We pack small cartons for mail-order firms, and sticking labels on by hand is the job nobody keeps. I want a six-axis collaborative arm with a labelling head that takes a label off the printer and puts it on the top or a side of a carton. Labels go up to 100 x 50 mm, cartons up to 100 mm tall. It has to reach the top of a carton 500 mm from the base's centreline, standing at the same level as the base. Half a millimetre of placing error is fine, and a quarter turn of the base should take no more than a second. There's no compressed air at these benches. Customers will swap in their own tools, so it must carry 3 kg at the flange, head included, on the ISO 9409-1-50-4-M6 pattern, with 24 V and a few signals there.

People work beside it without a fence. A hand may feel 140 N at most, and the head has to stand that push on its face. If the power goes, a standing arm may sag 40 mm, no more. Operators teach it by hand and need to see its state from across the bench. The arm itself is IP54; the head needn't be. One person must be able to lift it all, so stay under 15 kg. It bolts to our stand: four M6 on a 110 mm circle, two 6 mm pins on the same circle. Our cabinet gives 48 V and CAN through a fixed 6 m cable, and typical draw should be 150 W.

We'll build 600 a year, and I'd like parts and assembly under 6,000 dollars. We're a small machine shop with a bench for electronics. We can pay for a few small, simple tools but not for large ones, and two people do all the assembly.

**Design reasoning**

**What a carton 500 mm away asks of the links**

With the head pointing down on a 100 mm carton, the axes of J4 and J5 lie 336.5 mm above the stand: 100 for the carton, 131.5 for adapter and head, 105 from J5 to the tool face. J2 is at 150.55. The wrist adds 117.5 mm forward, and the offsets leave the tool 113 mm to one side. To stand 500 mm out, J2 to J4 must then span 414 mm.

Two 200 mm links fall short. I take 246 and 228, 474 together, so the elbow is still bent by about 58° at the target. For a carton's side, J5 turns the head level.

**What the joints must hold**

The worst case is the arm stretched level. The tool face is then 474 + √(117.5² + 105²) = 632 mm from J2. The payload gives 3 x 9.81 x 0.632 = 19 N m. The arm beyond J2, estimated at 6 kg centred 0.4 m out, adds 24. I design J2 for 48 N m, which leaves something for weight growth and a load centre ahead of the face. By the same sums, with the load at the tool face, J3 needs about 21 N m and J4 about 6.

**One joint pattern in three sizes**

Six separate joint designs would swamp two assemblers. One size throughout would put the heaviest joints at the end of the arm. So there is one pattern in three sizes: 20 at J1 and J2, 17 at J3, 14 in the wrist.

A planetary gear with 5 arc minutes of play would move the tool 0.9 mm at 600 mm, more than the placing error allowed. I use strain wave gears, 100:1.

| | J1, J2 | J3 | J4 to J6 |
|---|---|---|---|
| Rated / peak, N m | 52 / 82 | 31 / 54 | 10 / 28 |
| Motor, N m | 0.75 | 0.5 | 0.42 |
| Needed, N m | 48 | 21 | 6 |

At 70% efficiency the large motor gives 0.75 x 100 x 0.7 = 52 N m. J1 to J3 turn at 180°/s, or 3000 rpm at the motor; the wrist turns at 220°/s. The windings' back EMF peaks at 36 V, which leaves the 48 V rail room to drive current.

One crossed roller bearing carries each output and takes the tilting moment. The output flange stops 0.2 mm short of the steel hub behind it, so their screws clamp the bearing's inner ring and nothing else.

**Stopping when the power goes**

A friction brake would hold without sag, but the brief allows some, and a pin brake is smaller and cheaper. A spring lifts a pin into the path of a six-armed star on the motor shaft. The star slips between friction washers, which limits the shock to the gear in a stop at speed. It slips at 1 N m in J2, or 100 N m at the joint; shims set this within 10%, so at least 90 against 48. With weaker springs, 95 and 60 N instead of 175, the stars hold at least 49 N m against 21 in J3 and 24 against 6 in the wrist. The solenoid gets 48 V for 50 ms, then 2 W to hold.

At worst the pin waits a sixth of a motor turn, 0.6° at the joint. Summed over J2 to J6 that is at most about 21 mm at the nose of the head, where four arms would allow 32; gravity doesn't turn J1. The star may slip further as it catches the falling arm.

**Wires through the middle**

Outside cables would catch sleeves and cartons. Power and CAN run from board to board down a tube on each axis, bore 14 mm in the large joints and 9.5 in the wrist. There are eight wires up to J4 and six beyond. They twist over at least 117 mm for up to ±270°. The tube turns with the output and carries a magnetic ring back to the drive board, so one board reads motor and output from its two faces. A 5 A fuse at J3 guards the thinner wires beyond.

**Couplings two people can close**

A spigot enters a neck, a dowel sets the angle, and radial M3 countersunk screws close it: 16, 12 or 8 by size. Their countersinks lie 0.1 mm nearer the seat than the threads, so the heads draw the spigot home. At J2's 82 N m peak, bending puts 4 x 82 / (16 x 0.079) = 260 N on the worst screw. With 2 kN of preload and friction of 0.15, each can pass 300 N. A brake stop is harder: J2's star may slip as late as 110 N m, which puts 348 N there. The size 20 couplings need more or larger screws before release. An acetal ring and a silicone band cover the heads.

**Metal for 600 arms**

- **Housings and upper link:** A356 sand castings. A die-casting tool is out of reach, and billets with a side port would mostly become chips. The foundry needs simple cores, and the bearing seats are bored afterwards.
- **Lower link:** straight, so turned from 6061 tube, with a 67 mm waist to save weight.
- **Base, lids, tool flange:** turned from 6061.
- **Output flanges:** 7075, hard anodised because a seal runs on them. The hubs are 42CrMo4, for their short threads.
- **Motor shafts:** C45, hardened under the seal.
- **Brackets, base cover, star wheels:** laser cut, without tools.

Gears, motors, bearings, seals, solenoids and encoder rings are bought.

**Holding a label without compressed air**

A vacuum pump and cups would add cost and a hose. A 92 mm, 24 V fan draws air through 60 holes of 4 mm instead. A 100 x 50 label covers 32 of them, 402 mm². Holding 1 g with the face down then takes 0.0098 N / 402 mm² = 24 Pa. The fan cage and suction box are small ABS mouldings. Each needs only a simple tool: the cage is moulded with closed sides, and its vents are milled afterwards with a 3 mm cutter. Moulded vents would need slides on four sides. The face is a 2.5 mm aluminium plate.

A tool board in the flange makes 24 V, 0.6 A, with two digital outputs, two digital inputs and two analogue inputs. Two buttons there serve teaching. A light ring and a button top the wrist.

**Building and mending it**

Each joint is built and run in on the bench: motor and bearing plate, the brake's star, gear, output, then solenoid, board, encoder and bracket. The arm grows from the base, each bus plug passing through the next port as the coupling closes. Lids go on after the test, the head last. The supply cable ends at a plug pair behind the base cover, so it can be changed without opening a joint.

**Check against the brief**

- **Reach, 500 mm at 100 mm height:** met, 565 mm to the tool's axis.
- **Top:** met. **Side:** met. The head is 96 mm wide, so a 50 mm label in the middle of its face couldn't end lower than 73 mm up. The suction plate's holes therefore lie 11 mm toward the long edge away from the tool plug. A label flush with that edge covers four rows of them and ends 50 mm up.
- **3 kg:** not shown yet. With the load's centre up to 100 mm ahead of the tool face, J2 holds 48 of its rated 52 N m, the thinnest margin in the arm, and that rests on estimated link masses and gear efficiency. The parts beyond J2 have to be weighed, and the motor's heat at that load measured.
- **Quarter turn in 1 s:** met by estimate with nobody near. With about 3 kg m² stretched out, 52 N m reaches full speed in 0.2 s, so 0.7 s in all. Near people it will be missed: even 1 s takes about 100°/s, and the stretched arm's 4.6 J then need 33 mm to stop at 140 N. Do you accept that?
- **Placing within 0.5 mm:** to be tested.
- **100 x 50 labels:** the hole field is 112 x 64 mm; holding them is to be tested, as open holes leak.
- **140 N:** to be tested, both the limit on a hand and the head's strength. Contact is sensed from motor current, which friction in the gears blurs. At full speed the limit is missed: the stretched arm carries ½ x 3 x 3.14² = 15 J, which 140 N needs over 100 mm to stop. A safety laser scanner must slow the arm when someone comes near, to a speed set by force tests. Its field has to be worked out, and how your cabinet takes its signal and watches the speed.
- **Sag of 40 mm:** open with the load at the tool face, missed with it centred 100 mm ahead, and to be tested. The estimate is about 37 mm, without the solenoids' release and the gears' twist. The pins' free travel gives up to about 21 mm, and slip of the stars comes on top, each taken at its weakest. In J2 it is 0.6° x 48 / (90 - 48) = 0.7°, or 9.5 mm; in J3 0.6° x 21 / (49 - 21) = 0.45°, or 4.3 mm; in the wrist 0.6° x 6 / (24 - 6) = 0.2° a joint, or 2.4 mm in all. The 3 mm left must cover the solenoids' release and the gears' twist, which have to be worked out. That is with the load at the tool face: centred 100 mm ahead, it puts 24 N m on J3 and 9 on the wrist, and the added slip uses up those 3 mm, so the limit is missed. Stiffer wave springs must cut the slip, and couplings and gears must bear them. With four arms per star, free travel and J2's slip alone would come to 46 mm.
- **Brake at full speed:** to be tested. Between two arms the wrist's pin has 1.9 ms, in which 1 N lifts its 2.5 g by 0.7 mm, against a star 1 mm thick. The arm it stops must spring back, and six arms instead of four add about 40% to the star's inertia, so about a fifth to that arm's stress.
- **Teaching:** two buttons on the flange serve it; how easily a hand moves the arm against the gears' friction is to be tested. **Visible state:** the light ring, to be tested from across the bench.
- **IP54:** to be tested; every lid, output and coupling has a seal or cover.
- **Under 15 kg:** to be tested. I estimate 12.7 to 13.6 kg, and the fixed cable adds about 0.8 kg.
- **48 V and CAN:** met. **150 W typical:** to be tested.
- **ISO flange, 24 V and signals, stand:** met.
- **Small, simple tools:** simple, but whether they are few enough depends on quotes for the moulds of the ABS parts and silicone buttons and the patterns of four castings. Milling the fan cage's 32 vents saves a mould with slides on four sides.
- **6,000 dollars:** not costed. The common joint pattern, sand castings, pin brakes, current sensing and the fan serve it; the safety laser scanner works against it.
- **600 a year with two assemblers:** unproven. That is about twelve arms a week, so a first build has to be timed, which the costing needs too.

Other trade-offs are mine. There are no hard stops. The controller stops J3 at 120°, where a hand still has about 110 mm between upper link and shoulder; from about 155° the arm would meet the shoulder. This limit is a setting: the model lets J3 turn on to 175°. With the wrist pointing forward, the stop at 120° costs the room within about 290 mm of the base's centreline. J4 can turn the outer wrist inward, so the controller also keeps wrist and head 100 mm off the shoulder and the lower arm. A joint turned past its encoder's zero without power must be told its turn again. The life of the twisting wires needs a test.

**Too fast for a hand**

The model that follows doesn't have the safety laser scanner. That holds up its release, and so do the coupling screws, the brakes' springs and your answer on the slower quarter turn.

design.py (build123d, millimetres) builds the pieces and their assembly, and ends with product, the parts list, where each made piece names the folder of its shop programs. Its other words: bodies: what moves as one, the first standing still; joins: how the copies of a body hold; order: each copy with the way it comes from, and how far; show: about six seconds of the product at work; stands: false if it is held, hung or bolted down; mounted: what a wall, door or bench holds; yearly: how many are made in a year; spec: the ratings, loads, sizes and flows of such a product; tools: tool points with their payload; harnesses: wires and cables with their ends, holds and runs, cut to length; tolerances: datums, sizes and fits that matter, by piece. Part 1 of 3:

FILE: design.py
"""Six-axis collaborative arm for 3 kg, with a suction head for labels."""
from collections import defaultdict
from math import cos, hypot, radians, sin, tan
from types import SimpleNamespace as Sizes

from build123d import *


# ---- Axes
SHOULDER_Z = 150.55  # foot to J2
LOWER_LENGTH, UPPER_LENGTH = 246, 228  # J2 to J3, J3 to J4
SHOULDER_OFFSET, ELBOW_OFFSET = 115, 119.5  # J1 to the lower link, and from there back to the upper link
WRIST_OFFSET, FLANGE_OFFSET = 117.5, 105  # J4 to J5 and J5 to J6; J5 to the tool face
J2_POSE, J3_POSE, J4_POSE, J5_POSE = 84, -77, 83, 90
GEAR_RATIO = 100

# ---- Threads: pitch and clearance hole
PITCH = {2: 0.4, 2.5: 0.45, 3: 0.5, 4: 0.7, 5: 0.8, 6: 1, 8: 1, 11: 1, 16: 1.5}
CLEAR = {2: 2.2, 2.5: 2.7, 3: 3.2, 4: 4.3, 5: 5.3, 6: 6.6}
CAP_HEAD = {2: (3.8, 1.5), 2.5: (4.5, 2), 3: (5.5, 2.5), 4: (7, 3), 5: (8.5, 4), 6: (10, 5)}  # ISO 4762 head and key
RUN_OUT = 3  # pitches of core hole under a blind thread
LEAD_IN, SLIP, BOND, TIGHT = 0.4, 0.04, 0.05, 0.02  # chamfer; play of a pilot; play of a bonded seat; press
JOURNAL, RING_BOND, CENTRING = 0.01, 0.03, 0.01  # k5 under a bearing; play round a ring that is bonded; play of registers and couplings
FLOATING = 0.005  # play round the front motor bearing, H5

# ---- Couplings: a spigot in a neck, a dowel and radial screws under a band
# The fit is H6/j6, so that the screws' preload goes into friction; a tight pair goes together with the neck 30 degrees warmer.
NECK_PITCH, NECK_LENGTH, NECK_WALL = 9, 8.6, 3.5  # the pitch includes the turning gap
BAND_WALL, GAP_RING_WIDTH, BAND_WIDTH, BAND_STRETCH = 1.5, 1.8, 7, 0.021
RADIAL_Z, RADIAL_SINK, RADIAL_HEAD, RADIAL_HOLE, RADIAL_THREAD = 4, 0.15, 5.5, 3.4, 6
DRAW = 0.1  # the countersinks lie so much nearer the seat than the threads: the heads' cones draw the spigot home
DOWEL, DOWEL_LENGTH, DOWEL_HOLE, DOWEL_INSET = 3, 8, 4.5, 3.5
SPIGOT_WALL = 7.5

# ---- What all joints share
NUT_LENGTH, NUT_PITCH, NUT_RELIEF, SEAL_WIDTH = 4.5, 0.75, 1.3, 4
SPANNER_HOLE, SPANNER_DEPTH, SPANNER_HOLES = 2.5, 2.5, 4
HUB_COLLAR, COLLAR_WIDTH, CUP_PILOT, FLANGE_PILOT, FLANGE_THREAD, DISH_DEPTH, WIRE_MOUTH = 3, 3, 1.5, 2, 5.9, 4.5, 1.5
TUBE_STOP, TUBE_PRESS, SEAL_LEAD = 0.8, 0.03, 1.5
CLAMP_GAP = 0.2  # between output flange and hub, so that their screws bear on the inner ring alone
TIE_POSTS, POST_THREAD = {17: (0, 11.5, DISH_DEPTH), 14: (-4.5, 7.8, DISH_DEPTH)}, 7  # on the output flanges of J3 and J6: the bus is tied to them
THIN_BEARING, PRELOAD_WASHER, CAM_PILOT, CAM_WEB, CAM_SCREWS, CAM_HEADS = 4, 1, 2.5, 3, 4, 2.5
PLATE, PLATE_LIP, PLATE_PILOT, PILOT_BREAK, LEAD_SLOT, LEAD_PITCH = 4.5, 0.8, 3.5, 5.5, 11, 3.5
REGISTER_STEP, BEARING_LAND = 0.5, 2.5  # the plate's register is so much wider than the stator; the close land that centres the rear bearing
FRICTION, WAVE, SHAFT_FLAT, NOSE_LEAD, CLIP_PLAY = 1.2, 0.8, 0.6, 0.6, 0.1
STAR, STAR_ARMS, STAR_RIM, STAR_ROOT, STAR_TIP, STAR_BLEND = 1, 6, 3, 8.5, 1.7, 5
PIN_D, PIN_PLAY, PIN_LENGTH, PIN_STROKE, STEM_D, STAR_ROOM = 6, 0.06, 4.3, 2, 2, 0.5
PIN_Z = -0.1 - PIN_LENGTH
SOLENOID_HEIGHT, SOLENOID_SCREWS, SOLENOID_SPRING = 15, 14, 3.5
BOARD, BOARD_POST, BRACKET_POST, POST_STUD, BOARD_STUD = 1.6, 8, 11, 4, 6
SHEET, ARM_WIDTH, ARM_SLOT, ARM_END, ARM_CORNER = 1.5, 7, 3, 3, 1.5
READER, AIR_GAP, CODE_RING, POLE_PAIRS, TRACK_PITCH = 1, 0.4, 1.5, 32, 3.6  # iC-MU nonius encoders: chip's height, its gap, the ring and its two tracks
HUB_FLANGE, HUB_SHOULDER, SET_SCREW, SET_SCREW_ANGLE, TUBE_SINK = 3.4, 0.3, 5, 193, 2
HOLDER_HEIGHT, HOLDER_WALL, HOLDER_SCREWS = 4.5, 4, 6
LID_ANGLES, POST_ANGLES, PLATE_ANGLES = (0, 120, 240), (60, 180, 300), (35, 145, 210, 330)
BRAKE_ANGLE, LEAD_ANGLE, TUBE_PLUG_ANGLE, LIGHT_PLUG_ANGLE = 90, 270, 215, 38
GASKET, GASKET_GAP = 1.5, 1.2
LID_RECESS, LID_ROOF, LID_WELL, LID_WELL_DEPTH, DISC = 1.8, 3.3, 5, 2.7, 1

# ---- Plugs, by their pins
BUS = ["CANH", "CANL", "GND", "GND", "+48V", "+48V", "GND", "+48V"]  # the wrist's plugs have the first six
FUSED = "+48V_WRIST"
PHASES, BRAKE_LEADS = ["U", "V", "W"], ["+48V", "BRAKE"]
LIGHT_LEADS = ["+3V3", "GND", "RED", "GREEN", "BLUE", "KEYS"]
TOOL_LEADS = ["+24V", "DI1", "DI2", "DO1", "DO2", "AI1", "AI2", "GND"]
LIGHT_PLUG_R, LIGHT_SOCKET, TOOL_BUS_X, TOOL_SOCKET_X = 21.5, (11, 130), 8, -6


def joint_sizes(**given):
    """A joint size with its stations. z runs from the output to the lid, and the side port lies along +x at z = 0."""
    s = Sizes(**given)
    s.neck = s.port - 2 * BAND_WALL
    s.spigot = s.neck - 2 * NECK_WALL
    s.dowel_r = s.spigot / 2 - DOWEL_INSET
    s.pocket, s.pocket_z, s.pocket_x = s.spigot - 10, 2.5, s.gear / 2 + 3  # cable room in the port
    s.nut = s.roller[1] + 2
    s.z_flange = -s.front - NECK_PITCH
    s.z_roller = -s.front + NUT_LENGTH
    s.z_collar = s.z_roller + s.roller[2]
    s.z_hub = s.z_roller + FLANGE_PILOT + CLAMP_GAP
    s.z_tube = s.z_hub + TUBE_STOP
    s.z_cup = s.z_collar + HUB_COLLAR - CUP_PILOT
    s.z_wall = s.z_cup + s.cup
    s.z_spline = s.z_wall - s.spline
    s.z_cam = s.z_wall - CAM_PILOT - CAM_WEB
    s.z_lip = s.z_wall + SEAL_WIDTH + 1
    s.z_thin = s.z_lip + PRELOAD_WASHER
    s.z_boss = s.z_thin + THIN_BEARING - 0.5
    s.z_back = s.z_wall + s.bulkhead
    s.z_stack = s.z_back + 1 + s.coils
    s.z_rotor = s.z_stack - 1
    s.z_ledge = s.z_stack + s.stack + 6
    s.z_plate = s.z_ledge + PLATE
    s.z_brake = s.z_plate - PLATE_LIP
    s.z_ball = s.z_brake - s.ball[2]
    s.z_flats = s.z_brake - 0.3
    s.z_wave = s.z_brake + 2 * FRICTION + STAR
    s.z_board = s.z_plate + BOARD_POST
    s.z_parts = s.z_board + BOARD
    s.z_motor_code, s.z_output_code = s.z_board - READER - AIR_GAP, s.z_parts + READER + AIR_GAP  # the coded faces of the encoder rings
    s.z_clip = s.z_motor_code - CODE_RING - s.clip[1]
    s.shim = round(s.z_clip - s.z_wave - WAVE, 1)
    s.z_bracket = s.z_parts + BRACKET_POST
    s.z_land = s.z_plate + s.pillar
    s.tube_length = round(s.z_bracket - TUBE_SINK - s.z_tube)
    s.flats = s.ball[0] - 2 * SHAFT_FLAT
    s.cam_r = (s.thin[0] + s.tube + 1) / 4
    s.pin_r, s.lead_r = s.lid_r - 3, s.post_r + 2
    s.register = s.gear + REGISTER_STEP
    s.holder, s.holder_r = s.steady[1] + 2 * HOLDER_WALL, (s.steady[1] + HOLDER_WALL) / 2
    s.terminal_r = max(s.lead_r - 10, s.code / 2 + 4.5)
    return s


# Outside: barrel from -front to top, across at nose, belly and tail; port to its seat; the lid's slanted joint.
# Inside: bearings and seals as bore, outside, width; screw and dowel circles as count and radius.
SIZE_20 = joint_sizes(
    size=20, front=55, top=59.5, nose=91, belly=94, tail=91, port=89, seat=51, split=42, slant=8, edge=6, blend=4, disc=62, lid_r=38,
    bore=86, lid_bore=86, radial=16, roller=(50, 80, 13), seal=(62, 70), dish=50, screw=4, flange_screws=(8, 20), cup_screw=5, cup_screws=(8, 12.5),
    gear=70, teeth=50.8, cup=29, boss=(33, 4), spline=7.5, spline_screws=(16, 31), tube=16, thin=(25, 32), ball=(20, 32, 7), clip=(19, 1.2),
    bulkhead=6.5, stack=10, coils=5, stator_bore=51, rotor_bore=40, plate_r=39, post_r=38, board=84, pillar=29, plug_r=28,
    hub_dowel=(3, 8), hub_dowels=(2, 20), tube_bore=14, tube_seal=(16, 26), grommet=(3.5, 12), port_wires=8, tube_wires=8, onward_amps=5,
    code=34.5, pole=1.5, steady=(20, 27), shim_d=28, brake_plug=(27.3, 90))
SIZE_17 = joint_sizes(
    size=17, front=58.5, top=54, nose=78, belly=81, tail=77, port=77, seat=45, split=35, slant=11, edge=5, blend=4, disc=52, lid_r=33,
    bore=74, lid_bore=73, radial=12, roller=(40, 65, 10), seal=(50, 58), dish=42, screw=4, flange_screws=(8, 16), cup_screw=4, cup_screws=(8, 12),
    gear=60, teeth=43.2, cup=26.5, boss=(32, 4), spline=6.5, spline_screws=(12, 27), tube=16, thin=(25, 32), ball=(20, 32, 7), clip=(19, 1.2),
    bulkhead=9.5, stack=10, coils=4.5, stator_bore=43, rotor_bore=33, plate_r=33, post_r=32, board=71, pillar=29, plug_r=23,
    hub_dowel=(3, 8), hub_dowels=(2, 17), tube_bore=14, tube_seal=(16, 26), grommet=(3.5, 12), port_wires=8, tube_wires=8, onward_amps=4,
    code=34.5, pole=1.5, steady=(20, 27), shim_d=28, brake_plug=(22.3, 90))
SIZE_14 = joint_sizes(
    size=14, front=67.5, top=48, nose=66, belly=70, tail=63, port=65, seat=41, split=21, slant=23, edge=4, blend=2.5, disc=40, lid_r=26,
    bore=61, lid_bore=60.5, radial=8, roller=(30, 55, 10), seal=(40, 47), dish=31, screw=3, flange_screws=(6, 11.5), cup_screw=4, cup_screws=(6, 9.25),
    gear=50, teeth=35.6, cup=23.5, boss=(25, 3), spline=6, spline_screws=(8, 22), tube=11, thin=(20, 27), ball=(15, 24, 5), clip=(14.3, 1),
    bulkhead=9.5, stack=14, coils=4, stator_bore=35, rotor_bore=26, plate_r=27.5, post_r=25.5, board=58, pillar=31, plug_r=18,
    hub_dowel=(2, 6), hub_dowels=(2, 13), tube_bore=9.5, tube_seal=(11, 22), grommet=(2.5, 7), port_wires=8, tube_wires=6, onward_amps=2.7,
    code=29, pole=1.28, steady=(15, 21), shim_d=21, brake_plug=(18, 131))

# ---- Base
FOOT, FOOT_HEIGHT, CONE_TOP = 129, 17, 71
BASE_HEIGHT = SHOULDER_Z + SIZE_20.z_flange
BOLT_R, BOLT_WELL, BOLT_SEAT = 55, 12, 30
FOOT_PIN, FOOT_PIN_DEPTH, FOOT_PIN_ANGLES = 6, 8, (90, 270)  # H7, on the bolt circle, for a round and a diamond pin in the stand
BASE_BORE, BASE_ROOF, COVER, COVER_RECESS, COVER_R = 82, 74, 99, 5, 45.5
COVER_Z, COVER_THREAD = COVER_RECESS - GASKET_GAP - SHEET, 6.5
GLAND_Z, GLAND_SEAT, GLAND_HEIGHT, SUPPLY_CABLE = 15, 61, 25, 8.8
EARTH_Z, EARTH_SEAT, EARTH_WELL = 9, 61, 10
EARTH_R, EARTH_ANGLES, EARTH_THREAD, EARTH_WASHER, LUG = 36.5, (90, 270), 8, 0.5, 0.8  # one screw for PE and one for the screen
BASE_POST = (33, -15.5, BASE_ROOF)  # the post that the supply wires are tied to

# ---- Links
LOWER_SPAN = LOWER_LENGTH - SIZE_20.seat - SIZE_17.seat
WAIST, WAIST_Z, WAIST_BORE = 67, 92, 60
ELBOW_SEAT = ELBOW_OFFSET + SIZE_17.z_flange
UPPER_SPAN = UPPER_LENGTH - SIZE_14.seat
ELBOW_BEND, UPPER_WALL = 43, 4.5
ELBOW_ROWS = ((0, 76), (18, 74), (36, 71), (54, 67), (72, 62), (90, 58))  # angle round the bend, diameter
UPPER_ROWS = ((62, 55), (85, 53), (110, 54), (135, 57), (158, 61), (UPPER_SPAN - NECK_PITCH, SIZE_14.port))  # z, diameter

# ---- Cap of J6
CAP_TOP, CAP_D, CAP_BORE, CAP_EDGE, CAP_KNEE = 62, 65, 60.5, 3, 38
GUIDE_D, GUIDE_SEAT, GUIDE_LENGTH, BUTTON_D, BUTTON_KEY, BUTTON_WALL = 45, 3, 16.5, 37, 22, 1.5
FACE_RING, FACE_FILM = 58, 0.5
KEY_GAP, KEY_SQUEEZE, BARB, GUIDE_LIP = 0.4, 0.2, 0.5, 2
LIGHT_BOARD, LIGHT_NOTCH = 59, 60
CAP_POST, SWITCH_ROOM = 12, 2.1 + KEY_GAP
BUTTON_STEM = CAP_TOP - SIZE_14.z_land - BOARD - SWITCH_ROOM
CAP_LAND = SIZE_14.z_land + BOARD + CAP_POST

# ---- Tool flange, ISO 9409-1-50-4-M6
TOOL_FACE = -FLANGE_OFFSET - SIZE_14.z_flange
ISO_RIM, ISO_RECESS, ISO_R, ISO_PIN, ISO_DEPTH = 63, 31.5, 25, 6, 6.2
TOOL_ROOM, TOOL_LEDGE, TOOL_WELL, TOOL_FLOOR, TOOL_BOARD = 42, -18, 30, -20, 41
TOOL_SCREW_R, TOOL_SCREW_ANGLES, TOOL_THREAD = 17.5, (0, 115, 245), 4
TOOL_RELIEF, TOOL_LAND_ANGLE = 0.8, 27  # the board lies on a land at each screw, its copper clear of the metal
SOCKET_Z, SOCKET_SEAT, SOCKET_SPOT, SOCKET_HEX, SOCKET_COLLAR, PLUG_LENGTH = -14, 31.5, 15.5, 13, 4, 32
SOCKET_THREAD, SOCKET_LENGTH = 11, 8  # the plug on its leads passes the core hole
FLANGE_TURN = 45
PIN_POSITION = 0.02  # zone of the centring fit and of its dowel's hole, at both ends of the flange and on their partners
KEY_D, KEY_HEAD, KEY_SPOT, KEY_SKIN, KEY_WELL, KEY_HOLE, KEY_SEAT, KEY_STEM, KEY_ANGLES = 10, 11.5, 12, 0.8, 3.5, 4.5, 31.5, 11.8, (-25, 25)  # teaching buttons
KEY_Z, KEY_FLAT = TOOL_LEDGE + BOARD + 1.8, KEY_SEAT - KEY_STEM - KEY_GAP  # at the side switches' plungers

# ---- Labelling head
ADAPTER_HEIGHT, ADAPTER_D, ADAPTER_RIM, ADAPTER_FOOT, ADAPTER_SOLE, ADAPTER_BORE, ADAPTER_GRIP, CAGE_SCREW_R = 40, 66, 71, 88, 5, 25, 9, 39.5
ADAPTER_PILOT, CAGE_DOWEL_R, CAGE_BOSS, CAGE_INSERT = 5, 27, 9, 6
HEAD_SIDE, CAGE_HEIGHT, HEAD_ROOF, HEAD_WALL, DRAFT = 96, 37, 3, 2.5, 1
VENTS, VENT_PITCH, VENT_WIDTH, VENT_HEIGHT, VENT_Z = 8, 9, 5.5, 25, -21
FAN, FAN_HEIGHT, FAN_FLANGE, FAN_SCREWS, FAN_THROAT, FAN_HUB, FAN_SPACER = 92, 25, 4, 82.5, 88, 34, 6
BOX_HEIGHT, BOX_NOSE, BOX_TIP, BOX_CORNER, SOLE = 27, 95, 2, 3.5, 2.5
SOLE_SCREWS = ((-43, -27), (-43, 27), (60, -43), (60, 43))
SUCTION_HOLE, SUCTION_PITCH, SUCTION_GRID, SUCTION_X, SUCTION_Y = 4, 12, (10, 6), 24, 11  # toward the long edge away from the tool plug

UP = (Align.CENTER, Align.CENTER, Align.MIN)
DOWN = (Align.CENTER, Align.CENTER, Align.MAX)
FLIP = Rot(180, 0, 0)


# ---- Sketches and features that many pieces share
def polar(r, angle, z=0):
    return Vector(r * cos(radians(angle)), r * sin(radians(angle)), z)


def circle_of(count, r, z=0, half_step=False):
    return [Pos(polar(r, (k + half_step / 2) * 360 / count, z)) for k in range(count)]


def at_angles(angles, r, z=0):
    return [Rot(0, 0, angle) * Pos(r, 0, z) for angle in angles]


def outward(r, angle, z):
    """A place whose z points away from the axis."""
    return Rot(0, 0, angle) * Pos(r, 0, z) * Rot(0, 90, 0)


def radial_places(s, r, z=RADIAL_Z):
    return [outward(r, (k + 0.5) * 360 / s.radial, z) for k in range(s.radial)]


def neck_places(s):
    return radial_places(s, s.neck / 2, RADIAL_Z - DRAW)


def outline(*corners):
    """Half section through corners (diameter, z); a third number chamfers that corner."""
    spots, points = [Vector(corner[0] / 2, corner[1]) for corner in corners], []
    for k, (corner, spot) in enumerate(zip(corners, spots)):
        beside = (spots[k - 1], spots[(k + 1) % len(spots)])
        points += [spot + (other - spot).normalized() * corner[2] for other in beside] if len(corner) > 2 else [spot]
    with BuildSketch(Plane.XZ) as half:
        with BuildLine():
            Polyline(*points, close=True)
        make_face()
    return half.sketch


def bored(places, d, depth):
    with Locations(*places):
        Cylinder(d / 2, depth, align=DOWN, mode=Mode.SUBTRACT)


def tapped(places, d, depth):
    bored(places, d, depth)
    bored(places, d - PITCH[d], depth + RUN_OUT * PITCH[d])


def spot_faced(places, d, height=10):
    with Locations(*places):
        Cylinder(d / 2, height, align=UP, mode=Mode.SUBTRACT)


def countersunk(places, depth):
    with Locations(*[place * Pos(0, 0, 0.1) for place in places]):
        CounterSinkHole(RADIAL_HOLE / 2, RADIAL_HEAD / 2 + RADIAL_SINK + 0.1, depth + 0.1, 90)


def neck(s, at):
    """The outer half of a coupling, standing on its seat."""
    revolve(at * outline((s.spigot, 0), (s.neck, 0), (s.neck, NECK_LENGTH, 0.3), (s.spigot, NECK_LENGTH, LEAD_IN)), Axis(at))
    countersunk([at * place for place in neck_places(s)], NECK_WALL + 1)
    bored([at * Pos(s.dowel_r, 0)], DOWEL + TIGHT, DOWEL_HOLE)


def spigot_holes(s, at, through=False):
    """Threads and dowel hole in the inner half of a coupling."""
    places = [at * place for place in radial_places(s, s.spigot / 2)]
    if through:
        bored(places, 3, SPIGOT_WALL + 1)
    else:
        tapped(places, 3, RADIAL_THREAD)
    bored([at * Pos(s.dowel_r, 0) * FLIP], DOWEL - TIGHT, DOWEL_HOLE)


def ring(bore, outside, height):
    with BuildPart() as part:
        Cylinder(outside / 2, height, align=UP)
        Hole(bore / 2)
    return part.part


def barrel_radius(s, z):
    arc = Edge.make_three_point_arc((s.nose / 2, -s.front), (s.belly / 2, (s.top - s.front) / 2), (s.tail / 2, s.top))
    return arc.arc_center.X + (arc.radius ** 2 - (z - arc.arc_center.Y) ** 2) ** 0.5


def barrel(s, cap=False):
    """Half section of a joint's skin: one arc from the output to the lid's rounded edge, or to the straight cap."""
    knee, top = (CAP_KNEE, CAP_TOP) if cap else (s.top, s.top)
    with BuildSketch(Plane.XZ) as half:
        with BuildLine():
            side = ThreePointArc(*[(barrel_radius(s, z), z) for z in (-s.front, 0, knee)])
            Polyline(side @ 1, *[(CAP_D / 2, top)] * cap, (0, top), (0, -s.front), side @ 0)
        make_face()
        fillet(half.vertices().group_by(Axis.Y)[-1].sort_by(Axis.X)[-1], CAP_EDGE if cap else s.edge)
    return half.sketch


def lid_joint(s):
    return Plane(Pos(0, 0, s.split) * Rot(0, -s.slant, 0))


def port_seat(s):
    return Pos(s.seat, 0, 0) * Rot(0, 90, 0)


LOWER_END = Pos(0, 0, LOWER_SPAN) * FLIP
ELBOW_END = Pos(ELBOW_SEAT, 0, 0) * Rot(0, 90, 0)
UPPER_END = Pos(0, 0, UPPER_SPAN) * FLIP
GLAND_AT, EARTH_AT = outward(GLAND_SEAT, 180, GLAND_Z), outward(EARTH_SEAT, 0, EARTH_Z)
FOOT_PINS_AT = [place * FLIP for place in at_angles(FOOT_PIN_ANGLES, BOLT_R)]
LUGS_AT = [place * FLIP for place in at_angles(EARTH_ANGLES, EARTH_R, BASE_ROOF)]
SOCKET_AT = outward(SOCKET_SEAT, 180, SOCKET_Z)
PLUG_AT = SOCKET_AT * Pos(0, 0, SOCKET_COLLAR + 1)
KEYS_AT = [outward(KEY_SEAT, angle, KEY_Z) for angle in KEY_ANGLES]


# ---- Made pieces of a joint
def housing_bore(s):
    """From the output: ring nut, crossed rollers, gear room, seal, floating motor bearing, stator, the plate's register, electronics."""
    z_relief, z_register = s.z_roller - NUT_RELIEF, s.z_ledge - PLATE_PILOT - 0.5
    return outline(
        (0, -s.front), (s.nut, -s.front), (s.nut, z_relief), (s.nut + 0.4, z_relief), (s.nut + 0.4, s.z_roller),
        (s.roller[1], s.z_roller, LEAD_IN), (s.roller[1], s.z_collar), (s.gear + 1, s.z_collar), (s.gear + 1, s.z_spline - 0.5),
        (s.gear, s.z_spline), (s.gear, s.z_wall), (s.thin[1], s.z_wall, LEAD_IN), (s.thin[1], s.z_wall + SEAL_WIDTH),
        (s.thin[1] - 2.5, s.z_wall + SEAL_WIDTH), (s.thin[1] - 2.5, s.z_lip), (s.thin[1] + FLOATING, s.z_lip), (s.thin[1] + FLOATING, s.z_boss, LEAD_IN),
        (s.gear - 2, s.z_boss), (s.gear - 2, s.z_stack), (s.gear + BOND, s.z_stack), (s.gear + BOND, z_register - 0.5),
        (s.register, z_register), (s.register, s.z_ledge, LEAD_IN), (s.bore, s.z_ledge), (s.bore, s.top), (0, s.top))


def port_outline(s):
    return outline((0, -s.seat), (s.belly - 1.5, -s.seat), (s.port, 0), (0, 0))


def housing_skin(s):
    """Barrel and side port, blended where they meet."""
    with BuildPart() as part:
        revolve(Rot(0, 0, 180) * barrel(s), Axis.Z)
        revolve(port_seat(s) * port_outline(s), Axis.X)
        fillet(part.edges().filter_by(GeomType.BSPLINE), s.blend)
    return part.part


def housing(s):
    with BuildPart() as part:
        add(housing_skin(s))
        split(bisect_by=lid_joint(s).offset(-GASKET_GAP / 2), keep=Keep.BOTTOM)
        revolve(Rot(0, 0, 180) * housing_bore(s), Axis.Z, mode=Mode.SUBTRACT)
        bored([port_seat(s) * Pos(-s.pocket_z, 0)], s.pocket, s.seat - s.pocket_x)
        neck(s, port_seat(s))
        if s.z_back < s.z_boss:  # the largest motor's end turns lie round the bearing boss
            revolve(outline((s.thin[1] + 6, s.z_back), (s.gear - 2, s.z_back), (s.gear - 2, s.z_boss), (s.thin[1] + 6, s.z_boss)), Axis.Z, mode=Mode.SUBTRACT)
        bored(circle_of(*s.spline_screws, s.z_back, True), 3, s.bulkhead)
        tapped(at_angles(PLATE_ANGLES, s.plate_r, s.z_ledge), 2.5, 6.5)
    return part.part


def lid(s):
    with BuildPart() as part:
        revolve(barrel(s), Axis.Z)
        split(bisect_by=lid_joint(s).offset(GASKET_GAP / 2), keep=Keep.TOP)
        land, roof = 2 * s.lid_r - 7, s.top - LID_ROOF
        revolve(outline((0, 0), (s.lid_bore, 0), (s.lid_bore, s.z_land), (land, s.z_land), (land, roof), (0, roof)), Axis.Z, mode=Mode.SUBTRACT)
        revolve(outline((0, s.top - LID_RECESS), (s.disc + 0.4, s.top - LID_RECESS), (s.disc + 6, s.top), (0, s.top)), Axis.Z, mode=Mode.SUBTRACT)
        with Locations(*at_angles(LID_ANGLES, s.lid_r, s.top)):
            CounterBoreHole(CLEAR[2.5] / 2, LID_WELL / 2, LID_WELL_DEPTH, s.top - s.z_land)
    return part.part


def lid_disc(s):
    with BuildPart() as part:
        Cylinder(s.disc / 2, DISC, align=UP)
    return part.part


def lid_gasket(s):
    stretch, rise = 1 / cos(radians(s.slant)), tan(radians(s.slant)) * s.nose / 2
    high, low = (barrel_radius(s, s.split + way * rise) - 0.2 for way in (1, -1))
    with BuildPart() as part:
        with BuildSketch():
            with Locations(((high - low) / 2 * stretch, 0)):
                Ellipse((high + low) / 2 * stretch, barrel_radius(s, s.split) - 0.2)
            Ellipse(s.lid_bore / 2 * stretch, s.lid_bore / 2, mode=Mode.SUBTRACT)
        extrude(amount=GASKET)
    return part.part


def output_flange(s):
    """Its spigot stands on z = 0; behind it come the seal's track and the pilot in the crossed roller bearing, which ends short of the hub."""
    spigot, pilot, z_roller = s.spigot - CENTRING, s.roller[0] - SLIP, s.z_roller - s.z_flange
    z_end, (pin, pin_length) = z_roller + FLANGE_PILOT, s.hub_dowel
    with BuildPart() as part:
        revolve(outline(
            (s.dish, 0, LEAD_IN), (spigot, 0, 0.6), (spigot, NECK_PITCH - 0.5), (s.seal[0], NECK_PITCH - 0.5), (s.seal[0], z_roller, LEAD_IN),
            (pilot, z_roller), (pilot, z_end, LEAD_IN), (s.tube_bore, z_end), (s.tube_bore, DISH_DEPTH, WIRE_MOUTH), (s.dish, DISH_DEPTH)), Axis.Z)
        bored(circle_of(*s.flange_screws, z_end, True), CLEAR[s.screw], z_end)
        bored(circle_of(*s.hub_dowels, z_end), pin + TIGHT, pin_length / 2 + 0.5)
        spigot_holes(s, Pos())
        if s.size in TIE_POSTS:
            tapped([Pos(TIE_POSTS[s.size]) * FLIP], 2.5, POST_THREAD)
    return part.part


def output_hub(s):
    """The flange is screwed and dowelled to it, and clamps the inner ring against its collar. The recess centres the flexspline."""
    z_collar, z_cup, (pin, pin_length) = s.z_collar - s.z_hub, s.z_cup - s.z_hub, s.hub_dowel
    top, seat, recess, collar = z_collar + HUB_COLLAR, s.tube - TUBE_PRESS, s.boss[0] + CENTRING, s.roller[0] + 2 * COLLAR_WIDTH
    with BuildPart() as part:
        revolve(outline(
            (s.tube_bore, 0, 0.3), (s.roller[0], 0, LEAD_IN), (s.roller[0], z_collar, 0.3), (collar, z_collar), (collar, top, 0.3),
            (recess, top, 0.3), (recess, z_cup), (seat, z_cup, 0.3), (seat, TUBE_STOP), (s.tube_bore, TUBE_STOP)), Axis.Z)
        tapped([place * FLIP for place in circle_of(*s.flange_screws, 0, True)], s.screw, FLANGE_THREAD)
        bored([place * FLIP for place in circle_of(*s.hub_dowels)], pin, pin_length / 2 + 0.5)
        bored(circle_of(*s.cup_screws, z_cup), s.cup_screw, z_cup)
    return part.part


def spanner_places(s):
    return [place * FLIP for place in circle_of(SPANNER_HOLES, (s.seal[1] + s.nut - 1) / 4)]


def ring_nut(s):
    with BuildPart() as part:
        revolve(outline((s.seal[1], 0, 0.3), (s.nut, 0, 0.5), (s.nut, NUT_LENGTH, 0.8), (s.seal[1], NUT_LENGTH)), Axis.Z)
        bored(spanner_places(s), SPANNER_HOLE, SPANNER_DEPTH)
    return part.part


def motor_shaft(s):
    """The seal's track on its nose is induction hardened. The circlip bears on the far flank of its groove."""
    z_nose, z_end, z_shoulder, z_rotor_end = s.z_wall - CAM_PILOT, s.z_motor_code + 0.3, s.z_thin + THIN_BEARING, s.z_rotor + s.stack + 2
    nose, seat, journal, bore = s.thin[0] + JOURNAL, s.rotor_bore - BOND, s.ball[0] + JOURNAL, s.tube + 1
    near, far = s.z_clip - CLIP_PLAY, s.z_clip + s.clip[1]
    with BuildPart() as part:
        revolve(outline(
            (bore, z_nose), (nose, z_nose, NOSE_LEAD), (nose, z_shoulder), (nose + 2, z_shoulder), (nose + 2, s.z_rotor - 1),
            (s.rotor_bore + 2, s.z_rotor - 1), (s.rotor_bore + 2, s.z_rotor), (seat, s.z_rotor), (seat, z_rotor_end, LEAD_IN),
            (journal + 2.5, z_rotor_end), (journal + 2.5, s.z_ball), (journal, s.z_ball), (journal, z_end, 0.3), (bore, z_end)), Axis.Z)
        revolve(outline((s.clip[0], near), (journal, near), (journal, far), (s.clip[0], far)), Axis.Z, mode=Mode.SUBTRACT)  # DIN 471
        with Locations(*at_angles((90, 270), s.flats / 2, s.z_flats)):  # flats that drive the friction washers
            Box(2 * SHAFT_FLAT, s.flats, z_end - s.z_flats, align=(Align.MIN, Align.CENTER, Align.MIN), mode=Mode.SUBTRACT)
        tapped([place * FLIP for place in circle_of(CAM_SCREWS, s.cam_r, z_nose, True)], 2, 4)
    return part.part


def solenoid_place(s, z):
    return Rot(0, 0, BRAKE_ANGLE) * Pos(s.pin_r, 0, z)


def solenoid_screws(at):
    return [at * Pos(0, side * SOLENOID_SCREWS / 2) for side in (-1, 1)]


def pilot_breaks(s):
    places = at_angles(LID_ANGLES, s.lid_r) + at_angles(POST_ANGLES, s.post_r) + solenoid_screws(solenoid_place(s, 0))
    return [place for place in places if place.position.length < s.register / 2 + 1.5]


def plate_outline(s, *trough):
    """The pilot and the land at the bottom of the bore centre the motor shaft. The bore's mouth has room for the bearing's bond."""
    pilot, rim, seat, z_lip = s.register - CENTRING, s.bore - 1, s.ball[1], PLATE - PLATE_LIP
    return outline(
        (seat + RING_BOND, -PLATE_PILOT, LEAD_IN), *trough, (pilot, -PLATE_PILOT, 0.3), (pilot, 0), (rim, 0, 0.3), (rim, PLATE, 0.3), (seat - 2.5, PLATE),
        (seat - 2.5, z_lip), (seat, z_lip), (seat, z_lip - BEARING_LAND), (seat + RING_BOND, z_lip - BEARING_LAND - 0.2))


def bearing_plate(s):
    boss, skirt = s.ball[1] + 5, s.gear - 2.4
    with BuildPart() as part:
        revolve(plate_outline(s, (boss, -PLATE_PILOT), (boss, 0), (skirt, 0), (skirt, -PLATE_PILOT)), Axis.Z)
        bored(at_angles(PLATE_ANGLES, s.plate_r, PLATE), CLEAR[2.5], PLATE)
        bored(at_angles(LID_ANGLES, s.lid_r, PLATE) + at_angles(POST_ANGLES, s.post_r, PLATE), 2.5, PLATE + PLATE_PILOT)
        bored(solenoid_screws(solenoid_place(s, PLATE)), 2, PLATE + PLATE_PILOT)
        bored([solenoid_place(s, PLATE)], PIN_D, PLATE + PLATE_PILOT)
        bored(pilot_breaks(s), PILOT_BREAK, PLATE_PILOT)
        with BuildSketch():  # way out for the motor's leads
            with Locations(Rot(0, 0, LEAD_ANGLE) * Pos(s.gear / 2 + 4, 0)):
                RectangleRounded(20, LEAD_SLOT, 3)
        extrude(amount=PLATE, both=True, mode=Mode.SUBTRACT)
    return part.part


def star_wheel(s):
    """Light, with tapered arms that bend evenly and spring back when the pin stops them at full speed."""
    tip, rim = s.pin_r - STEM_D / 2 - STAR_ROOM, s.ball[0] / 2 + STAR_RIM
    with BuildPart() as part:
        with BuildSketch() as star:
            Circle(rim)
            with PolarLocations(0, STAR_ARMS):
                Polygon((0, -STAR_ROOT / 2), (tip, -STAR_TIP / 2), (tip, STAR_TIP / 2), (0, STAR_ROOT / 2), align=None)
            fillet([v for v in star.vertices() if hypot(v.X, v.Y) < rim + 1], STAR_BLEND)
            Circle(s.ball[0] / 2 + 0.1, mode=Mode.SUBTRACT)
        extrude(amount=STAR)
    return part.part


def make_brake_pin():
    """Its top edge is square, so that a passing arm cannot knock it down."""
    with BuildPart() as part:
        revolve(outline((STEM_D, 0), (PIN_D - PIN_PLAY, 0, 0.2), (PIN_D - PIN_PLAY, PIN_LENGTH), (STEM_D, PIN_LENGTH)), Axis.Z)
    return part.part


def set_screw_place(s):
    return outward(s.tube / 2 + SET_SCREW, SET_SCREW_ANGLE, CODE_RING + HUB_FLANGE / 2)


def encoder_hub(s):
    """On the cable tube: it carries the output's encoder ring, whose coded face is z = 0, and beside it the bearing that steadies the tube."""
    bore, seat, flange, z_flange = s.tube + CENTRING, s.steady[0] + JOURNAL, s.tube + 2 * SET_SCREW, CODE_RING + HUB_FLANGE
    shoulder, z_shoulder = s.steady[0] + 1.8, z_flange + HUB_SHOULDER
    with BuildPart() as part:
        revolve(outline(
            (bore, 0), (seat, 0), (seat, CODE_RING), (flange, CODE_RING), (flange, z_flange), (shoulder, z_flange), (shoulder, z_shoulder),
            (seat, z_shoulder), (seat, z_shoulder + THIN_BEARING, LEAD_IN), (bore, z_shoulder + THIN_BEARING, 0.3)), Axis.Z)
        chamfer(part.edges().group_by(Axis.Z)[0], 0.3)
        bored([set_screw_place(s)], 2, SET_SCREW + 1)
    return part.part


def holder_screws(s, z):
    return circle_of(HOLDER_SCREWS, s.holder_r, z, True)


def bearing_holder(s):
    """Hangs under the bracket; the tube's bearing floats in it along the axis."""
    bore = s.steady[1] + CENTRING
    with BuildPart() as part:
        revolve(outline((bore, -HOLDER_HEIGHT, 0.3), (s.holder, -HOLDER_HEIGHT, 0.2), (s.holder, 0, 0.2), (bore, 0, 0.2)), Axis.Z)
        bored(holder_screws(s, 0), 2, HOLDER_HEIGHT)
    return part.part


def bracket(s):
    """The tube's bearing centres it, at the middle of the run-out, before its screws are tightened."""
    hub, arm = s.holder / 2 + 0.5, s.post_r + ARM_END
    with BuildPart() as part:
        with BuildSketch() as blank:
            Circle(hub)
            with Locations(*at_angles(POST_ANGLES, arm / 2)):
                RectangleRounded(arm, ARM_WIDTH, ARM_CORNER)
            fillet([v for v in blank.vertices() if hypot(v.X, v.Y) < hub + 1 and abs(v.Y) > 1], 2)
            with Locations(*at_angles(POST_ANGLES, (hub + s.post_r - 3.5) / 2)):
                SlotOverall(s.post_r - 3.5 - hub, ARM_SLOT, mode=Mode.SUBTRACT)
        extrude(amount=SHEET)
        Hole(s.grommet[1] / 2)
        bored(at_angles(POST_ANGLES, s.post_r, SHEET), CLEAR[2.5], SHEET)
        bored(holder_screws(s, SHEET), CLEAR[2], SHEET)
    return part.part


def drive_board(s):
    with BuildPart() as part:
        with BuildSketch():
            Circle(s.board / 2)
            for angle, start, width in ((0, s.lid_r - 4, s.board), (BRAKE_ANGLE, s.pin_r - 4.5, 19), (LEAD_ANGLE, s.terminal_r + 6.5, 12)):
                with Locations(*at_angles([angle], start + 10)):  # ways for bus cable, solenoid and motor leads
                    RectangleRounded(20, width, 1, mode=Mode.SUBTRACT)
            with Locations(*at_angles(LID_ANGLES[1:], s.lid_r + 5)):
                SlotCenterToCenter(10, 7, mode=Mode.SUBTRACT)
            with Locations((0, s.pin_r - 4.5)):
                RectangleRounded(s.lid_r / 2 + 3.5, s.board, 2, align=(Align.MAX, Align.MIN), mode=Mode.SUBTRACT)
        extrude(amount=BOARD)
        Hole(s.tube / 2 + 1.25)
        bored(at_angles(POST_ANGLES, s.post_r, BOARD), CLEAR[2.5], BOARD)
    return part.part


def cable_tube(s):
    """Pressed into the output hub; its far end leads into the tube seal and carries the encoder hub."""
    with BuildPart() as part:
        revolve(outline((s.tube_bore, 0), (s.tube, 0, 0.3), (s.tube, s.tube_length - SEAL_LEAD), (s.tube - 2 * LEAD_IN, s.tube_length),
                        (s.tube_bore, s.tube_length)), Axis.Z)
    return part.part


def gap_ring(s):
    return ring(s.neck + 0.1, s.port, GAP_RING_WIDTH)


def cover_band(s):
    return ring(round(s.neck * (1 - BAND_STRETCH), 1), s.port + 0.4, BAND_WIDTH)


# ---- Base, links, cap and tool flange
def make_base():
    s = SIZE_20
    throat = s.spigot - 2 * SPIGOT_WALL
    with BuildPart() as part:
        revolve(outline((COVER + 1, 0), (FOOT, 0, 0.8), (FOOT, FOOT_HEIGHT), (s.port, CONE_TOP), (s.port, BASE_HEIGHT), (throat, BASE_HEIGHT),
                        (throat, BASE_ROOF), (BASE_BORE, BASE_ROOF), (BASE_BORE, COVER_RECESS), (COVER + 1, COVER_RECESS)), Axis.Z)
        fillet([e for e in part.edges().filter_by(GeomType.CIRCLE) if round(e.arc_center.Z) in (FOOT_HEIGHT, CONE_TOP)], 20)
        neck(s, Pos(0, 0, BASE_HEIGHT))
        spot_faced(circle_of(4, BOLT_R, BOLT_SEAT, True), BOLT_WELL, CONE_TOP)
        bored(circle_of(4, BOLT_R, BOLT_SEAT, True), CLEAR[6], BOLT_SEAT)
        bored(FOOT_PINS_AT, FOOT_PIN, FOOT_PIN_DEPTH)
        tapped([place * FLIP for place in circle_of(4, COVER_R, COVER_RECESS, True)], 3, COVER_THREAD)
        tapped(LUGS_AT, 4, EARTH_THREAD)
        tapped([Pos(BASE_POST) * FLIP], 2.5, POST_THREAD)
        split(bisect_by=Plane(GLAND_AT), keep=Keep.BOTTOM)  # an open flat for the gland's spanner
        bored([GLAND_AT], 16, 10)
        bored([GLAND_AT], 16 - PITCH[16], 25)
        spot_faced([EARTH_AT], EARTH_WELL)
        tapped([EARTH_AT], 4, 9.5)
    return part.part


def make_base_cover():
    with BuildPart() as part:
        Cylinder(COVER / 2, SHEET, align=UP)
        bored(circle_of(4, COVER_R, SHEET, True), 3.4, SHEET)
    return part.part


def make_base_gasket():
    with BuildPart() as part:
        Cylinder(COVER / 2, GASKET, align=UP)
        Hole(BASE_BORE / 2)
        bored(circle_of(4, COVER_R, GASKET, True), CLEAR[3], GASKET)
    return part.part


def make_lower_link():
    a, b, z_end = SIZE_20, SIZE_17, LOWER_SPAN - NECK_PITCH
    mouth_a, mouth_b = a.spigot - 2 * SPIGOT_WALL, b.spigot - 2 * SPIGOT_WALL
    with BuildPart() as part:
        with BuildSketch(Plane.XZ):
            with BuildLine():
                side = ThreePointArc((a.port / 2, NECK_PITCH), (WAIST / 2, WAIST_Z), (b.port / 2, z_end))
                Polyline(side @ 1, (0, z_end), (0, NECK_PITCH), side @ 0)
            make_face()
        revolve(axis=Axis.Z)
        for s, end in ((a, Pos()), (b, LOWER_END)):
            revolve(end * outline((0, 0), (s.spigot - CENTRING, 0, 0.6), (s.spigot - CENTRING, NECK_PITCH), (0, NECK_PITCH)), Axis.Z)
        revolve(outline((0, 0), (mouth_a, 0), (mouth_a, 45), (WAIST_BORE, 70), (WAIST_BORE, 115), (mouth_b, z_end), (mouth_b, LOWER_SPAN), (0, LOWER_SPAN)),
                Axis.Z, mode=Mode.SUBTRACT)
        spigot_holes(a, Pos(), through=True)
        spigot_holes(b, LOWER_END, through=True)
    return part.part


def upper_sections(wall=0):
    """Round sections from the elbow's seat, round the bend and along the waist. The wall thickens toward both couplings."""
    rows = [(ELBOW_END * Rot(0, 180, 0), SIZE_17.port)]
    rows += [(Pos(ELBOW_BEND, 0, ELBOW_BEND) * Rot(0, angle - 90, 0) * Pos(-ELBOW_BEND, 0), d) for angle, d in ELBOW_ROWS]
    rows += [(Pos(0, 0, z), d) for z, d in UPPER_ROWS]
    across = [d - 2 * wall for place, d in rows]
    if wall:
        across[0], across[-1] = (s.spigot - 2 * SPIGOT_WALL for s in (SIZE_17, SIZE_14))
        across[1], across[-2] = across[0] + 4, across[-1] + 8
    return [Face(Wire.make_circle(d / 2, Plane(place))) for (place, _), d in zip(rows, across)]


def make_upper_link():
    s = SIZE_14
    mouth = s.spigot - 2 * SPIGOT_WALL
    with BuildPart() as part:
        loft(upper_sections())
        loft(upper_sections(UPPER_WALL), mode=Mode.SUBTRACT)
        neck(SIZE_17, ELBOW_END)
        revolve(UPPER_END * outline((mouth + 0.2, 0), (s.spigot - CENTRING, 0, 0.6), (s.spigot - CENTRING, NECK_PITCH), (mouth + 0.2, NECK_PITCH)), Axis.Z)
        spigot_holes(s, UPPER_END, through=True)
    return part.part


def make_wrist_cap():
    s, z_seat, z_film = SIZE_14, CAP_TOP - GUIDE_SEAT, CAP_TOP - FACE_FILM
    with BuildPart() as part:
        revolve(barrel(s, cap=True), Axis.Z)
        split(bisect_by=lid_joint(s).offset(GASKET_GAP / 2), keep=Keep.TOP)
        revolve(outline((0, 0), (CAP_BORE, 0), (CAP_BORE, CAP_LAND), (GUIDE_D - 2, CAP_LAND), (GUIDE_D - 2, z_seat), (GUIDE_D, z_seat),
                        (GUIDE_D, z_film), (FACE_RING + 0.4, z_film), (FACE_RING + 0.4, CAP_TOP), (0, CAP_TOP)), Axis.Z, mode=Mode.SUBTRACT)
        with Locations(*at_angles(LID_ANGLES, s.lid_r, z_film)):
            CounterBoreHole(CLEAR[2.5] / 2, LID_WELL / 2, LID_WELL_DEPTH, z_film - CAP_LAND)
    return part.part


def make_cap_face_ring():
    return ring(GUIDE_D + 0.2, FACE_RING, FACE_FILM)


def make_light_guide():
    rim, skirt, bore, z_lip = GUIDE_D - 0.1, GUIDE_D - 2.3, BUTTON_D - 0.5, -BUTTON_WALL - GUIDE_LIP
    with BuildPart() as part:
        revolve(outline((bore, -GUIDE_LENGTH), (skirt, -GUIDE_LENGTH, LEAD_IN), (skirt, -GUIDE_SEAT), (rim, -GUIDE_SEAT), (rim, 0),
                        (BUTTON_D, 0), (BUTTON_D, -BUTTON_WALL), (BUTTON_D - 2, -BUTTON_WALL), (BUTTON_D - 2, z_lip), (bore, z_lip)), Axis.Z)
    return part.part


def make_top_button():
    """A key in a thin diaphragm; its skirt snaps under the light guide's lip, and its stem reaches the switch on the light board."""
    rim, lip, z_barb = BUTTON_D - 0.1, BUTTON_D - 2, -BUTTON_WALL - GUIDE_LIP
    with BuildPart() as part:
        revolve(outline((0, -BUTTON_STEM), (3.5, -BUTTON_STEM), (6, -BUTTON_WALL), (lip - 5, -BUTTON_WALL), (lip - 4, z_barb - 2),
                        (lip - 0.5, z_barb - 2), (lip + 2 * BARB, z_barb - 0.5), (lip + 2 * BARB, z_barb), (lip + KEY_SQUEEZE, z_barb),
                        (lip + KEY_SQUEEZE, -BUTTON_WALL), (rim, -BUTTON_WALL), (rim, 0), (BUTTON_KEY + 4, 0),
                        (BUTTON_KEY + 3, -0.6), (BUTTON_KEY + 1, -0.6), (BUTTON_KEY, 0), (0, 0)), Axis.Z)
    return part.part


def make_side_button():
    """The sleeve seals its well; the head is a diaphragm that springs back, and the stem's barb catches inside the tool flange."""
    sleeve, stem, barb, z_barb = KEY_D + KEY_SQUEEZE, KEY_HOLE - 0.5, KEY_HOLE + 2 * BARB, 1 - KEY_STEM
    with BuildPart() as part:
        revolve(outline((0, -KEY_STEM), (3, -KEY_STEM), (barb, z_barb - 0.3), (barb, z_barb), (stem, z_barb), (stem, 0), (KEY_D - 2, 0),
                        (KEY_D - 1.8, 0.5 - KEY_WELL), (sleeve, 0.5 - KEY_WELL, 0.3), (sleeve, 0), (KEY_HEAD, 0), (KEY_HEAD, KEY_SKIN, 0.3),
                        (stem + 1.5, KEY_SKIN), (stem + 0.5, KEY_SKIN + 0.6), (0, KEY_SKIN + 0.6)), Axis.Z)
    return part.part


def ledge_relief():
    """The well under the tool board, widened by a curved slot from each screw's land to the next."""
    with BuildSketch() as relief:
        Circle(TOOL_WELL / 2)
        for start, end in zip(TOOL_SCREW_ANGLES, (*TOOL_SCREW_ANGLES[1:], 360)):
            with BuildLine(mode=Mode.PRIVATE):
                middle = CenterArc((0, 0), TOOL_WELL / 2, start + TOOL_LAND_ANGLE, end - start - 2 * TOOL_LAND_ANGLE)
            SlotArc(middle, TOOL_BOARD - TOOL_WELL)
    return relief.sketch

def make_tool_flange():
    s = SIZE_14
    with BuildPart() as part:
        revolve(outline(
            (0, TOOL_FACE + ISO_DEPTH), (ISO_RECESS, TOOL_FACE + ISO_DEPTH), (ISO_RECESS, TOOL_FACE, LEAD_IN), (ISO_RIM, TOOL_FACE, 0.5),
            (ISO_RIM, TOOL_FACE + ISO_DEPTH), (s.port, TOOL_FACE + ISO_DEPTH, 0.5), (s.port, 0), (TOOL_ROOM, 0, LEAD_IN), (TOOL_ROOM, TOOL_LEDGE),
            (TOOL_WELL, TOOL_LEDGE), (TOOL_WELL, TOOL_FLOOR), (0, TOOL_FLOOR)), Axis.Z)
        extrude(Pos(0, 0, TOOL_LEDGE) * ledge_relief(), -TOOL_RELIEF, mode=Mode.SUBTRACT)
        neck(s, Pos())
        tapped([place * FLIP for place in circle_of(4, ISO_R, TOOL_FACE, True)], 6, 9)
        bored([Pos(ISO_R, 0, TOOL_FACE) * FLIP], ISO_PIN, 6)
        tapped(at_angles(TOOL_SCREW_ANGLES, TOOL_SCREW_R, TOOL_LEDGE), 2, TOOL_THREAD)
        spot_faced(KEYS_AT, KEY_SPOT)
        bored(KEYS_AT, KEY_D, KEY_WELL)
        bored(KEYS_AT, KEY_HOLE, KEY_STEM)
        spot_faced([SOCKET_AT], SOCKET_SPOT)
        tapped([SOCKET_AT], SOCKET_THREAD, SOCKET_LENGTH + 1.5)
    return part.part


def make_light_board():
    with BuildPart() as part:
        with BuildSketch():
            Circle(LIGHT_BOARD / 2)
            with Locations(*at_angles([LIGHT_NOTCH], LIGHT_BOARD / 2)):
                SlotOverall(LIGHT_BOARD - 18, 8, mode=Mode.SUBTRACT)
        extrude(amount=BOARD)
        bored(at_angles(LID_ANGLES, SIZE_14.lid_r, BOARD), CLEAR[2.5], BOARD)
    return part.part


def make_tool_board():
    with BuildPart() as part:
        with BuildSketch():
            Circle(TOOL_BOARD / 2)
            with Locations(*at_angles(KEY_ANGLES, KEY_FLAT)):  # flats that pass the side buttons
                Rectangle(5, 20, align=(Align.MIN, Align.CENTER), mode=Mode.SUBTRACT)
        extrude(amount=BOARD)
        bored(at_angles(TOOL_SCREW_ANGLES, TOOL_SCREW_R, BOARD), CLEAR[2], BOARD)
    return part.part


# ---- Labelling head: a fan draws the label against a perforated plate
def fan_corners(z):
    return [Pos(x * FAN_SCREWS / 2, y * FAN_SCREWS / 2, z) for x in (-1, 1) for y in (-1, 1)]


def make_head_adapter():
    low, pilot = -ADAPTER_HEIGHT, ISO_RECESS - SLIP
    with BuildPart() as part:
        revolve(outline(
            (ADAPTER_BORE, low), (ADAPTER_FOOT, low, 0.5), (ADAPTER_FOOT, low + ADAPTER_SOLE, 1), (ADAPTER_D, low + ADAPTER_SOLE), (ADAPTER_D, -ADAPTER_GRIP),
            (ADAPTER_RIM, -ADAPTER_GRIP), (ADAPTER_RIM, 0, 1), (pilot, 0), (pilot, ADAPTER_PILOT, 0.6), (ADAPTER_BORE, ADAPTER_PILOT)), Axis.Z)
        bored(circle_of(4, ISO_R, 0, True), CLEAR[6], ADAPTER_GRIP)
        bored(circle_of(4, ISO_R, -ADAPTER_GRIP, True), 11, ADAPTER_HEIGHT)
        bored([Pos(ISO_R, 0)], ISO_PIN - TIGHT, 7)
        bored(circle_of(4, CAGE_SCREW_R, low + ADAPTER_SOLE, True), CLEAR[4], 5)
        bored([place * FLIP for place in circle_of(2, CAGE_DOWEL_R, low)], DOWEL - TIGHT, DOWEL_HOLE)
    return part.part


def insert_seat(place, d, depth):
    """A drafted hole for a threaded insert, which also cores the boss out."""
    mouth = (d + 1.04) / 2
    with Locations(place):
        Cone(mouth, mouth - depth / 100, depth, align=UP, mode=Mode.SUBTRACT)


def make_fan_cage():
    room, inner = CAGE_HEIGHT - HEAD_ROOF, HEAD_SIDE - 2 * HEAD_WALL
    with BuildPart() as part:
        with BuildSketch(Plane.XY.offset(-CAGE_HEIGHT)):
            RectangleRounded(HEAD_SIDE, HEAD_SIDE, 8)
        extrude(amount=CAGE_HEIGHT, taper=DRAFT)
        fillet(part.edges().group_by(Axis.Z)[-1], 4)
        with BuildSketch(Plane.XY.offset(-CAGE_HEIGHT)) as hollow:
            Rectangle(inner, inner)
            with GridLocations(FAN_SCREWS + 11, FAN_SCREWS + 11, 2, 2):
                RectangleRounded(20, 20, 4.5, mode=Mode.SUBTRACT)
            fillet([v for v in hollow.vertices() if max(abs(v.X), abs(v.Y)) > inner / 2 - 0.1], 1.2)
        extrude(amount=room, taper=DRAFT, mode=Mode.SUBTRACT)
        with BuildSketch(Plane.XZ, Plane.YZ):  # the vents are milled after moulding
            with Locations((0, VENT_Z)):
                with GridLocations(VENT_PITCH, 0, VENTS, 1):
                    RectangleRounded(VENT_WIDTH, VENT_HEIGHT, 1.5)
        extrude(amount=HEAD_SIDE, both=True, mode=Mode.SUBTRACT)
        for place in circle_of(4, CAGE_SCREW_R, -HEAD_ROOF - CAGE_INSERT):
            with Locations(place):
                Cone(CAGE_BOSS / 2 - CAGE_INSERT * tan(radians(DRAFT)), CAGE_BOSS / 2, CAGE_INSERT, align=UP)
            insert_seat(place, 4, CAGE_INSERT)
        bored(circle_of(4, CAGE_SCREW_R), CLEAR[4], HEAD_ROOF)
        bored([Rot(0, 0, FLANGE_TURN) * place for place in circle_of(2, CAGE_DOWEL_R)], DOWEL + 0.1, HEAD_ROOF)
        for place in fan_corners(-CAGE_HEIGHT):
            insert_seat(place, 4, room)
    return part.part


def make_suction_box():
    half, length, slope = HEAD_SIDE / 2, HEAD_SIDE / 2 + BOX_NOSE, (BOX_HEIGHT - BOX_TIP) / (BOX_NOSE - HEAD_SIDE / 2)
    ramp = Plane((half, 0, 0), z_dir=(slope, 0, 1))
    with BuildPart() as room:
        with BuildSketch(Plane.XY.offset(-BOX_HEIGHT)):
            with Locations((length / 2 - half, 0)):
                RectangleRounded(length - 2 * HEAD_WALL, HEAD_SIDE - 2 * HEAD_WALL, BOX_CORNER - HEAD_WALL)
            for x, y in SOLE_SCREWS:
                with Locations((x - 5, y) if x < 0 else (x, y + 5 * y / abs(y))):
                    SlotCenterToCenter(10, 8, rotation=0 if x < 0 else 90, mode=Mode.SUBTRACT)
        extrude(amount=BOX_HEIGHT - HEAD_ROOF, taper=DRAFT)
        split(bisect_by=ramp.offset(-HEAD_ROOF), keep=Keep.BOTTOM)
    with BuildPart() as part:
        with BuildSketch(Plane.XY.offset(-BOX_HEIGHT)):
            with Locations((length / 2 - half, 0)):
                RectangleRounded(length, HEAD_SIDE, BOX_CORNER)
        extrude(amount=BOX_HEIGHT, taper=DRAFT)
        split(bisect_by=ramp, keep=Keep.BOTTOM)
        add(room.part, mode=Mode.SUBTRACT)
        bored([Pos()], FAN_THROAT, HEAD_ROOF)
        bored(fan_corners(0), 4.5, HEAD_ROOF)
        for x, y in SOLE_SCREWS:
            insert_seat(Pos(x, y, -BOX_HEIGHT), 3, BOX_HEIGHT - HEAD_ROOF - max(0, x + 3 - half) * slope)
    return part.part


def make_suction_plate():
    with BuildPart() as part:
        with BuildSketch():
            with Locations(((BOX_NOSE - HEAD_SIDE / 2) / 2, 0)):
                RectangleRounded(BOX_NOSE + HEAD_SIDE / 2, HEAD_SIDE, BOX_CORNER)
            with Locations((SUCTION_X, SUCTION_Y)):
                with GridLocations(SUCTION_PITCH, SUCTION_PITCH, *SUCTION_GRID):
                    Circle(SUCTION_HOLE / 2, mode=Mode.SUBTRACT)
        extrude(amount=SOLE)
        countersunk([Pos(x, y) * FLIP for x, y in SOLE_SCREWS], SOLE)
    return part.part


# ---- Bought units
def circular_spline(s):
    with BuildPart() as part:
        revolve(outline((s.teeth + 0.1, 0), (s.gear, 0, 0.5), (s.gear, s.spline, 0.5), (s.teeth + 0.1, s.spline)), Axis.Z)
        bored(circle_of(*s.spline_screws, s.spline, True), 3.4, s.spline)
    return part.part


def flexspline(s):
    boss, thick = s.boss
    out, floor = s.teeth - 0.3, CUP_PILOT + 0.5
    with BuildPart() as part:
        revolve(outline((s.tube + 1, 0), (boss, 0, 0.3), (boss, floor), (out, floor, 1.5), (out, s.cup - 0.3), (out - 1.2, s.cup - 0.3),
                        (out - 1.2, floor + 0.6, 1.2), (boss, floor + 0.6), (boss, thick), (s.tube + 1, thick)), Axis.Z)
        bored(circle_of(*s.cup_screws, thick), CLEAR[s.cup_screw], thick)
    return part.part


def wave_generator(s):
    """Its hub reaches into the cup, and seats the tube seal in front of the screws."""
    out, back, seat, web = s.teeth - 1.7, s.spline - 0.4, s.spline - CAM_PILOT, s.z_cam - s.z_spline  # the oval is drawn round
    pilot, seal, stop = s.thin[0] + JOURNAL, s.tube_seal[1], web - CAM_HEADS  # the pilot is a transition fit, without play
    with BuildPart() as part:
        revolve(outline(
            (s.tube + 1, web), (seal - 1, web), (seal - 1, stop), (seal, stop), (seal, stop - SEAL_WIDTH, LEAD_IN), (seal + 3, stop - SEAL_WIDTH),
            (seal + 3, 0), (out - 7, 0), (out - 7, 1), (out - 2, 1), (out - 2, 0), (out, 0, 0.3), (out, back), (pilot, back), (pilot, seat),
            (s.tube + 1, seat)), Axis.Z)
        bored(circle_of(CAM_SCREWS, s.cam_r, seat, True), CLEAR[2], CAM_WEB)
    return part.part


def roller_ring(s, outer):
    bore, outside, width = s.roller
    seat, way = (outside, 1) if outer else (bore, -1)
    middle = (bore + outside) / 2
    with BuildPart() as part:
        revolve(outline((seat, 0, 0.5), (middle + way, 0), (middle + way, width / 2 - 2), (middle + way * 0.1, width / 2 - 2), (middle + 4 + way * 0.1, width / 2),
                        (middle + way * 0.1, width / 2 + 2), (middle + way, width / 2 + 2), (middle + way, width), (seat, width, 0.5)), Axis.Z)
    return part.part


def ball_ring(bore, outside, width, outer):
    race = 0.32 * (outside - bore)
    land = bore + race + 0.1 * outer
    groove = [(land, 0.7 * width), (land + race / 3, width / 2), (land, 0.3 * width)]  # the balls go with the outer ring
    with BuildPart() as part:
        if outer:
            revolve(outline((outside - race, 0), (outside, 0, 0.3), (outside, width, 0.3), (outside - race, width), (outside - race, width - 0.3),
                            (land, width - 0.3), *groove, (land, 0.3), (outside - race, 0.3)), Axis.Z)
        else:
            revolve(outline((bore, 0, 0.3), (land, 0), *groove[::-1], (land, width), (bore, width, 0.3)), Axis.Z)
    return part.part


def lip_seal(bore, outside):
    with BuildPart() as part:
        revolve(outline((bore + 1.5, 0), (outside, 0), (outside, SEAL_WIDTH, 0.4), (outside - 2, SEAL_WIDTH), (outside - 2, 1.2), (bore + 3, 1.2),
                        (bore + 1.6, 3.4), (bore, 3.4), (bore, 2.6)), Axis.Z)
    return part.part
